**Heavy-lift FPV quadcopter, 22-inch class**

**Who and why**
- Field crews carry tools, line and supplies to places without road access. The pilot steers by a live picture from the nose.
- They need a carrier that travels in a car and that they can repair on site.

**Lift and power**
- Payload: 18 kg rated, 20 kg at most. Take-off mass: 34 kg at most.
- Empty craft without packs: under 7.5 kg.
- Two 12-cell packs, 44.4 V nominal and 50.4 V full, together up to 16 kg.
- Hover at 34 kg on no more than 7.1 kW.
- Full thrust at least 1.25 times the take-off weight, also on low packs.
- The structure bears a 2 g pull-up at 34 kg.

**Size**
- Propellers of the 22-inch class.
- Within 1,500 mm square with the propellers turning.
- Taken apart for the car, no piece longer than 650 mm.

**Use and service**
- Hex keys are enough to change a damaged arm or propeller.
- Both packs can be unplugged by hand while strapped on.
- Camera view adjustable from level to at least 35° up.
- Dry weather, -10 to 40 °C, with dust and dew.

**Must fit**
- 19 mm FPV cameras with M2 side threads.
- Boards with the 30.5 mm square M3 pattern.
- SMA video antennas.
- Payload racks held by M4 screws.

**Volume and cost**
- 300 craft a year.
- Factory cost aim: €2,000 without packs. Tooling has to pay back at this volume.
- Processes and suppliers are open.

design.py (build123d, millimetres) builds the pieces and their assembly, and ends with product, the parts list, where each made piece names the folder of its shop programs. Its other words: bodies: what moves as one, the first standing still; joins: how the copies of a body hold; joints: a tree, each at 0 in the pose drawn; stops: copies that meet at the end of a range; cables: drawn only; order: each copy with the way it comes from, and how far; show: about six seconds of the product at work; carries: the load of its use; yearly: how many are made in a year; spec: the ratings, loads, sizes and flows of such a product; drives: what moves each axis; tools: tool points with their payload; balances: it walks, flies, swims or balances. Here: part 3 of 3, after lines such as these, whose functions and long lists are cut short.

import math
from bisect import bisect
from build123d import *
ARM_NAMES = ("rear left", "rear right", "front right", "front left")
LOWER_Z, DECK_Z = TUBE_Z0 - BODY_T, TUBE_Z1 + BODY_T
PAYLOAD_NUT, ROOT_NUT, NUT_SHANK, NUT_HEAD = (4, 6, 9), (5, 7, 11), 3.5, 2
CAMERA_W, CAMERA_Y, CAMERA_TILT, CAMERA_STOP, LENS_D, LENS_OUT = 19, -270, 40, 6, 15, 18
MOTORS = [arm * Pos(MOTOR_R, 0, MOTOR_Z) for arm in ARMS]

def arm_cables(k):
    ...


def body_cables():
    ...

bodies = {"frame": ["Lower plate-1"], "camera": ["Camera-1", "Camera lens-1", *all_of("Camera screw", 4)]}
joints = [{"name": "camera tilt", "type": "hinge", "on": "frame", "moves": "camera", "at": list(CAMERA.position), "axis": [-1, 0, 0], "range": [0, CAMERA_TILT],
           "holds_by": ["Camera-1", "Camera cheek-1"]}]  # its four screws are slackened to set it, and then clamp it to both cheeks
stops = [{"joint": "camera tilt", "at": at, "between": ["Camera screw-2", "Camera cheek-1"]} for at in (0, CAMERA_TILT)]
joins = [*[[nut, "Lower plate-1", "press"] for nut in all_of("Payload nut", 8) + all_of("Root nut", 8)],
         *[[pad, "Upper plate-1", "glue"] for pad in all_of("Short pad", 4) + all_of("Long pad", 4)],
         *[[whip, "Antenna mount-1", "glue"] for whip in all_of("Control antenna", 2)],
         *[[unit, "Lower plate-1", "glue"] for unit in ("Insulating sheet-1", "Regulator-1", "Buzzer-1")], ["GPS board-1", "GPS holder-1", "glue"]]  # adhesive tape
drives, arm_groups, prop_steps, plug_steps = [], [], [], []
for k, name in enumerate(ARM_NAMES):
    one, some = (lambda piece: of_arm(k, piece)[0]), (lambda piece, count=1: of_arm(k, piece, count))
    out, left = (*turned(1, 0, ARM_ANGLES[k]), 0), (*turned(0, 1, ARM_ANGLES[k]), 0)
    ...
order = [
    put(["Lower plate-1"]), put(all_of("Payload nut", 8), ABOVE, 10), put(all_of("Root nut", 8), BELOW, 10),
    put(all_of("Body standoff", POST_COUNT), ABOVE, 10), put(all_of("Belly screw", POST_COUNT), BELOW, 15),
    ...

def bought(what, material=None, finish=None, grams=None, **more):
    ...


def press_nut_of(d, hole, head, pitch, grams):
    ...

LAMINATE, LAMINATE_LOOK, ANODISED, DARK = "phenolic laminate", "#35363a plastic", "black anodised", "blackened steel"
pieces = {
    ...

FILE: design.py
    "Payload nut": press_nut_of(*PAYLOAD_NUT, 0.7, 1.2), "Root nut": press_nut_of(*ROOT_NUT, 0.8, 1.7), "GPS screw": bought("TAPPING 2.2x9.5"),
    **{name: bought(size, finish="stainless steel") for name, size in (
        ("Stack screw", "ISO7380 M3x30"), ("Stack nut", "ISO10511 M3"), ("Mount nut", "ISO10511 M4"), ("Mount washer", "ISO7089 M4"), ("Motor washer", "ISO7089 M4"))},
    "Mount bolt": bought("ISO4762 M4x50", finish=DARK),
    # The camera's screws run in its ABS case and are slackened to set the tilt: a dry nylon patch (DIN 267-28) locks them, without adhesive
    "Camera screw": bought("ISO4762 M2x5 with nylon patch", finish=DARK),
    # Every other machine screw without a lock nut takes thread lock
    **{name: bought(f"{size} with thread lock", finish="stainless steel") for name, size in (
        ("Deck screw", "ISO7380 M3x10"), ("Belly screw", "ISO7380 M3x10"), ("Cheek screw", "ISO7380 M3x10"), ("Transmitter screw", "ISO7380 M3x10"), ("Receiver screw", "ISO7380 M3x8"),
        ("Cage screw", "ISO7380 M3x12"), ("Controller screw", "ISO7380 M3x8"), ("Plug screw", "ISO7380 M3x10"), ("Pivot screw", "ISO7380 M4x25"), ("End screw", "ISO7380 M4x8"))},
    **{name: bought(f"{size} with thread lock", finish=DARK) for name, size in (
        ("Root bolt", "ISO7380 M5x40"), ("Tail screw", "ISO7380 M3x10"), ("Ear screw", "ISO7380 M3x10"), ("Post screw", "ISO7380 M3x8"),
        ("Motor screw", "ISO4762 M4x50"), ("Hub screw", "ISO4762 M3x30"))},
}

ROTOR_JOINTS = [f"{name} rotor" for name in ARM_NAMES]
FOLD_JOINTS = [f"{name} fold {n}" for name in ARM_NAMES for n in (1, 2)]

product = {
    "name": "22-inch heavy-lift FPV quadcopter",
    "yearly": 300,
    "pieces": pieces,
    "bodies": bodies,
    "joins": joins,
    "joints": joints,
    "stops": stops,
    "drives": drives,
    "tools": [{"on": "Lower plate-1", "at": [0, 0, LOWER_Z], "payload_kg": 18}],
    "balances": True,  # it flies
    # Rails
    #   44.4 V (50.4 V full); 140 A in loaded hover, 265 A at full throttle; it bears 280 A for good, 480 A for seconds: two 12-cell packs of equal charge (strapped on the deck, not part of the craft),
    #     each with half of it > battery plug, 6 AWG > power board, whose surge diode clamps at 87 V
    #   12 V 3 A: regulator, fed from the power board through a 3 A fuse > video transmitter and its fan, 1.5 A, on a lead of their own
    #   5 V 2 A: regulator > latched supply socket of the flight controller, 0.7 A on two contacts a pole, with the pack voltage scaled to 2.5 V for measuring
    #   3.3 V 0.3 A: the flight controller's own regulator > processor, gyro, barometer
    # Loads
    #   each motor: three thin-walled 12 AWG phase leads, bullet plugs < its 120 A controller < 10 AWG pair through the tube, arm plug < power board; these bear 70 A for good, 120 A for seconds
    #     it takes 66 A at full throttle; its controller is set to 85 A and 6,800 rpm at most, and the flight controller holds a second limit of 6,900 rpm
    #   each controller's throttle: thin pair through the tube, signal pins of the arm plug < power board < flat lead < flight controller; speed, current and temperature
    #     come back on the same pair; it senses back-EMF and brakes electrically
    # camera, GPS, receiver and buzzer 5 V: each on its own lead and latched socket of the flight controller
    #   video antenna: pigtail from the transmitter; each control antenna: its own coaxial lead to the receiver
    # Stop: the radio's disarm switch stops all four controllers, and pulling the packs' plugs at the sides isolates the craft; if the link is lost, it flies home and lands
    # The motors' feed has no fuse, which would drop the craft: each controller limits its own current and temperature
    "cables": [cable for k in range(4) for cable in arm_cables(k)] + body_cables(),
    "order": order,
    "show": [{"move": {fold: -60 for fold in FOLD_JOINTS}, "seconds": 0.8},
             {"move": {**{fold: 0 for fold in FOLD_JOINTS}, **{rotor: 180 for rotor in ROTOR_JOINTS}, "camera tilt": 25}, "seconds": 1.2},
             {"move": {**{rotor: 1620 for rotor in ROTOR_JOINTS}, "camera tilt": CAMERA_TILT}, "seconds": 2.5, "steady": True},
             {"move": {**{rotor: 2160 for rotor in ROTOR_JOINTS}, "camera tilt": 0}, "seconds": 1.5}],
    "carries": [{"on": ["Lower plate-1"], "newtons": 196}, {"on": ["Upper plate-1"], "newtons": 157}],  # at most 20 kg of payload or 16 kg of packs, within 34 kg at take-off
    "spec": {"grams": 7400, "volts": 44.4, "watts": 7100,
             "loads": [{"on": f"Motor base-{k + 1}", "newtons": 167, "way": [0, 0, 1], "at": list(MOTORS[k].position)} for k in range(4)]},
}
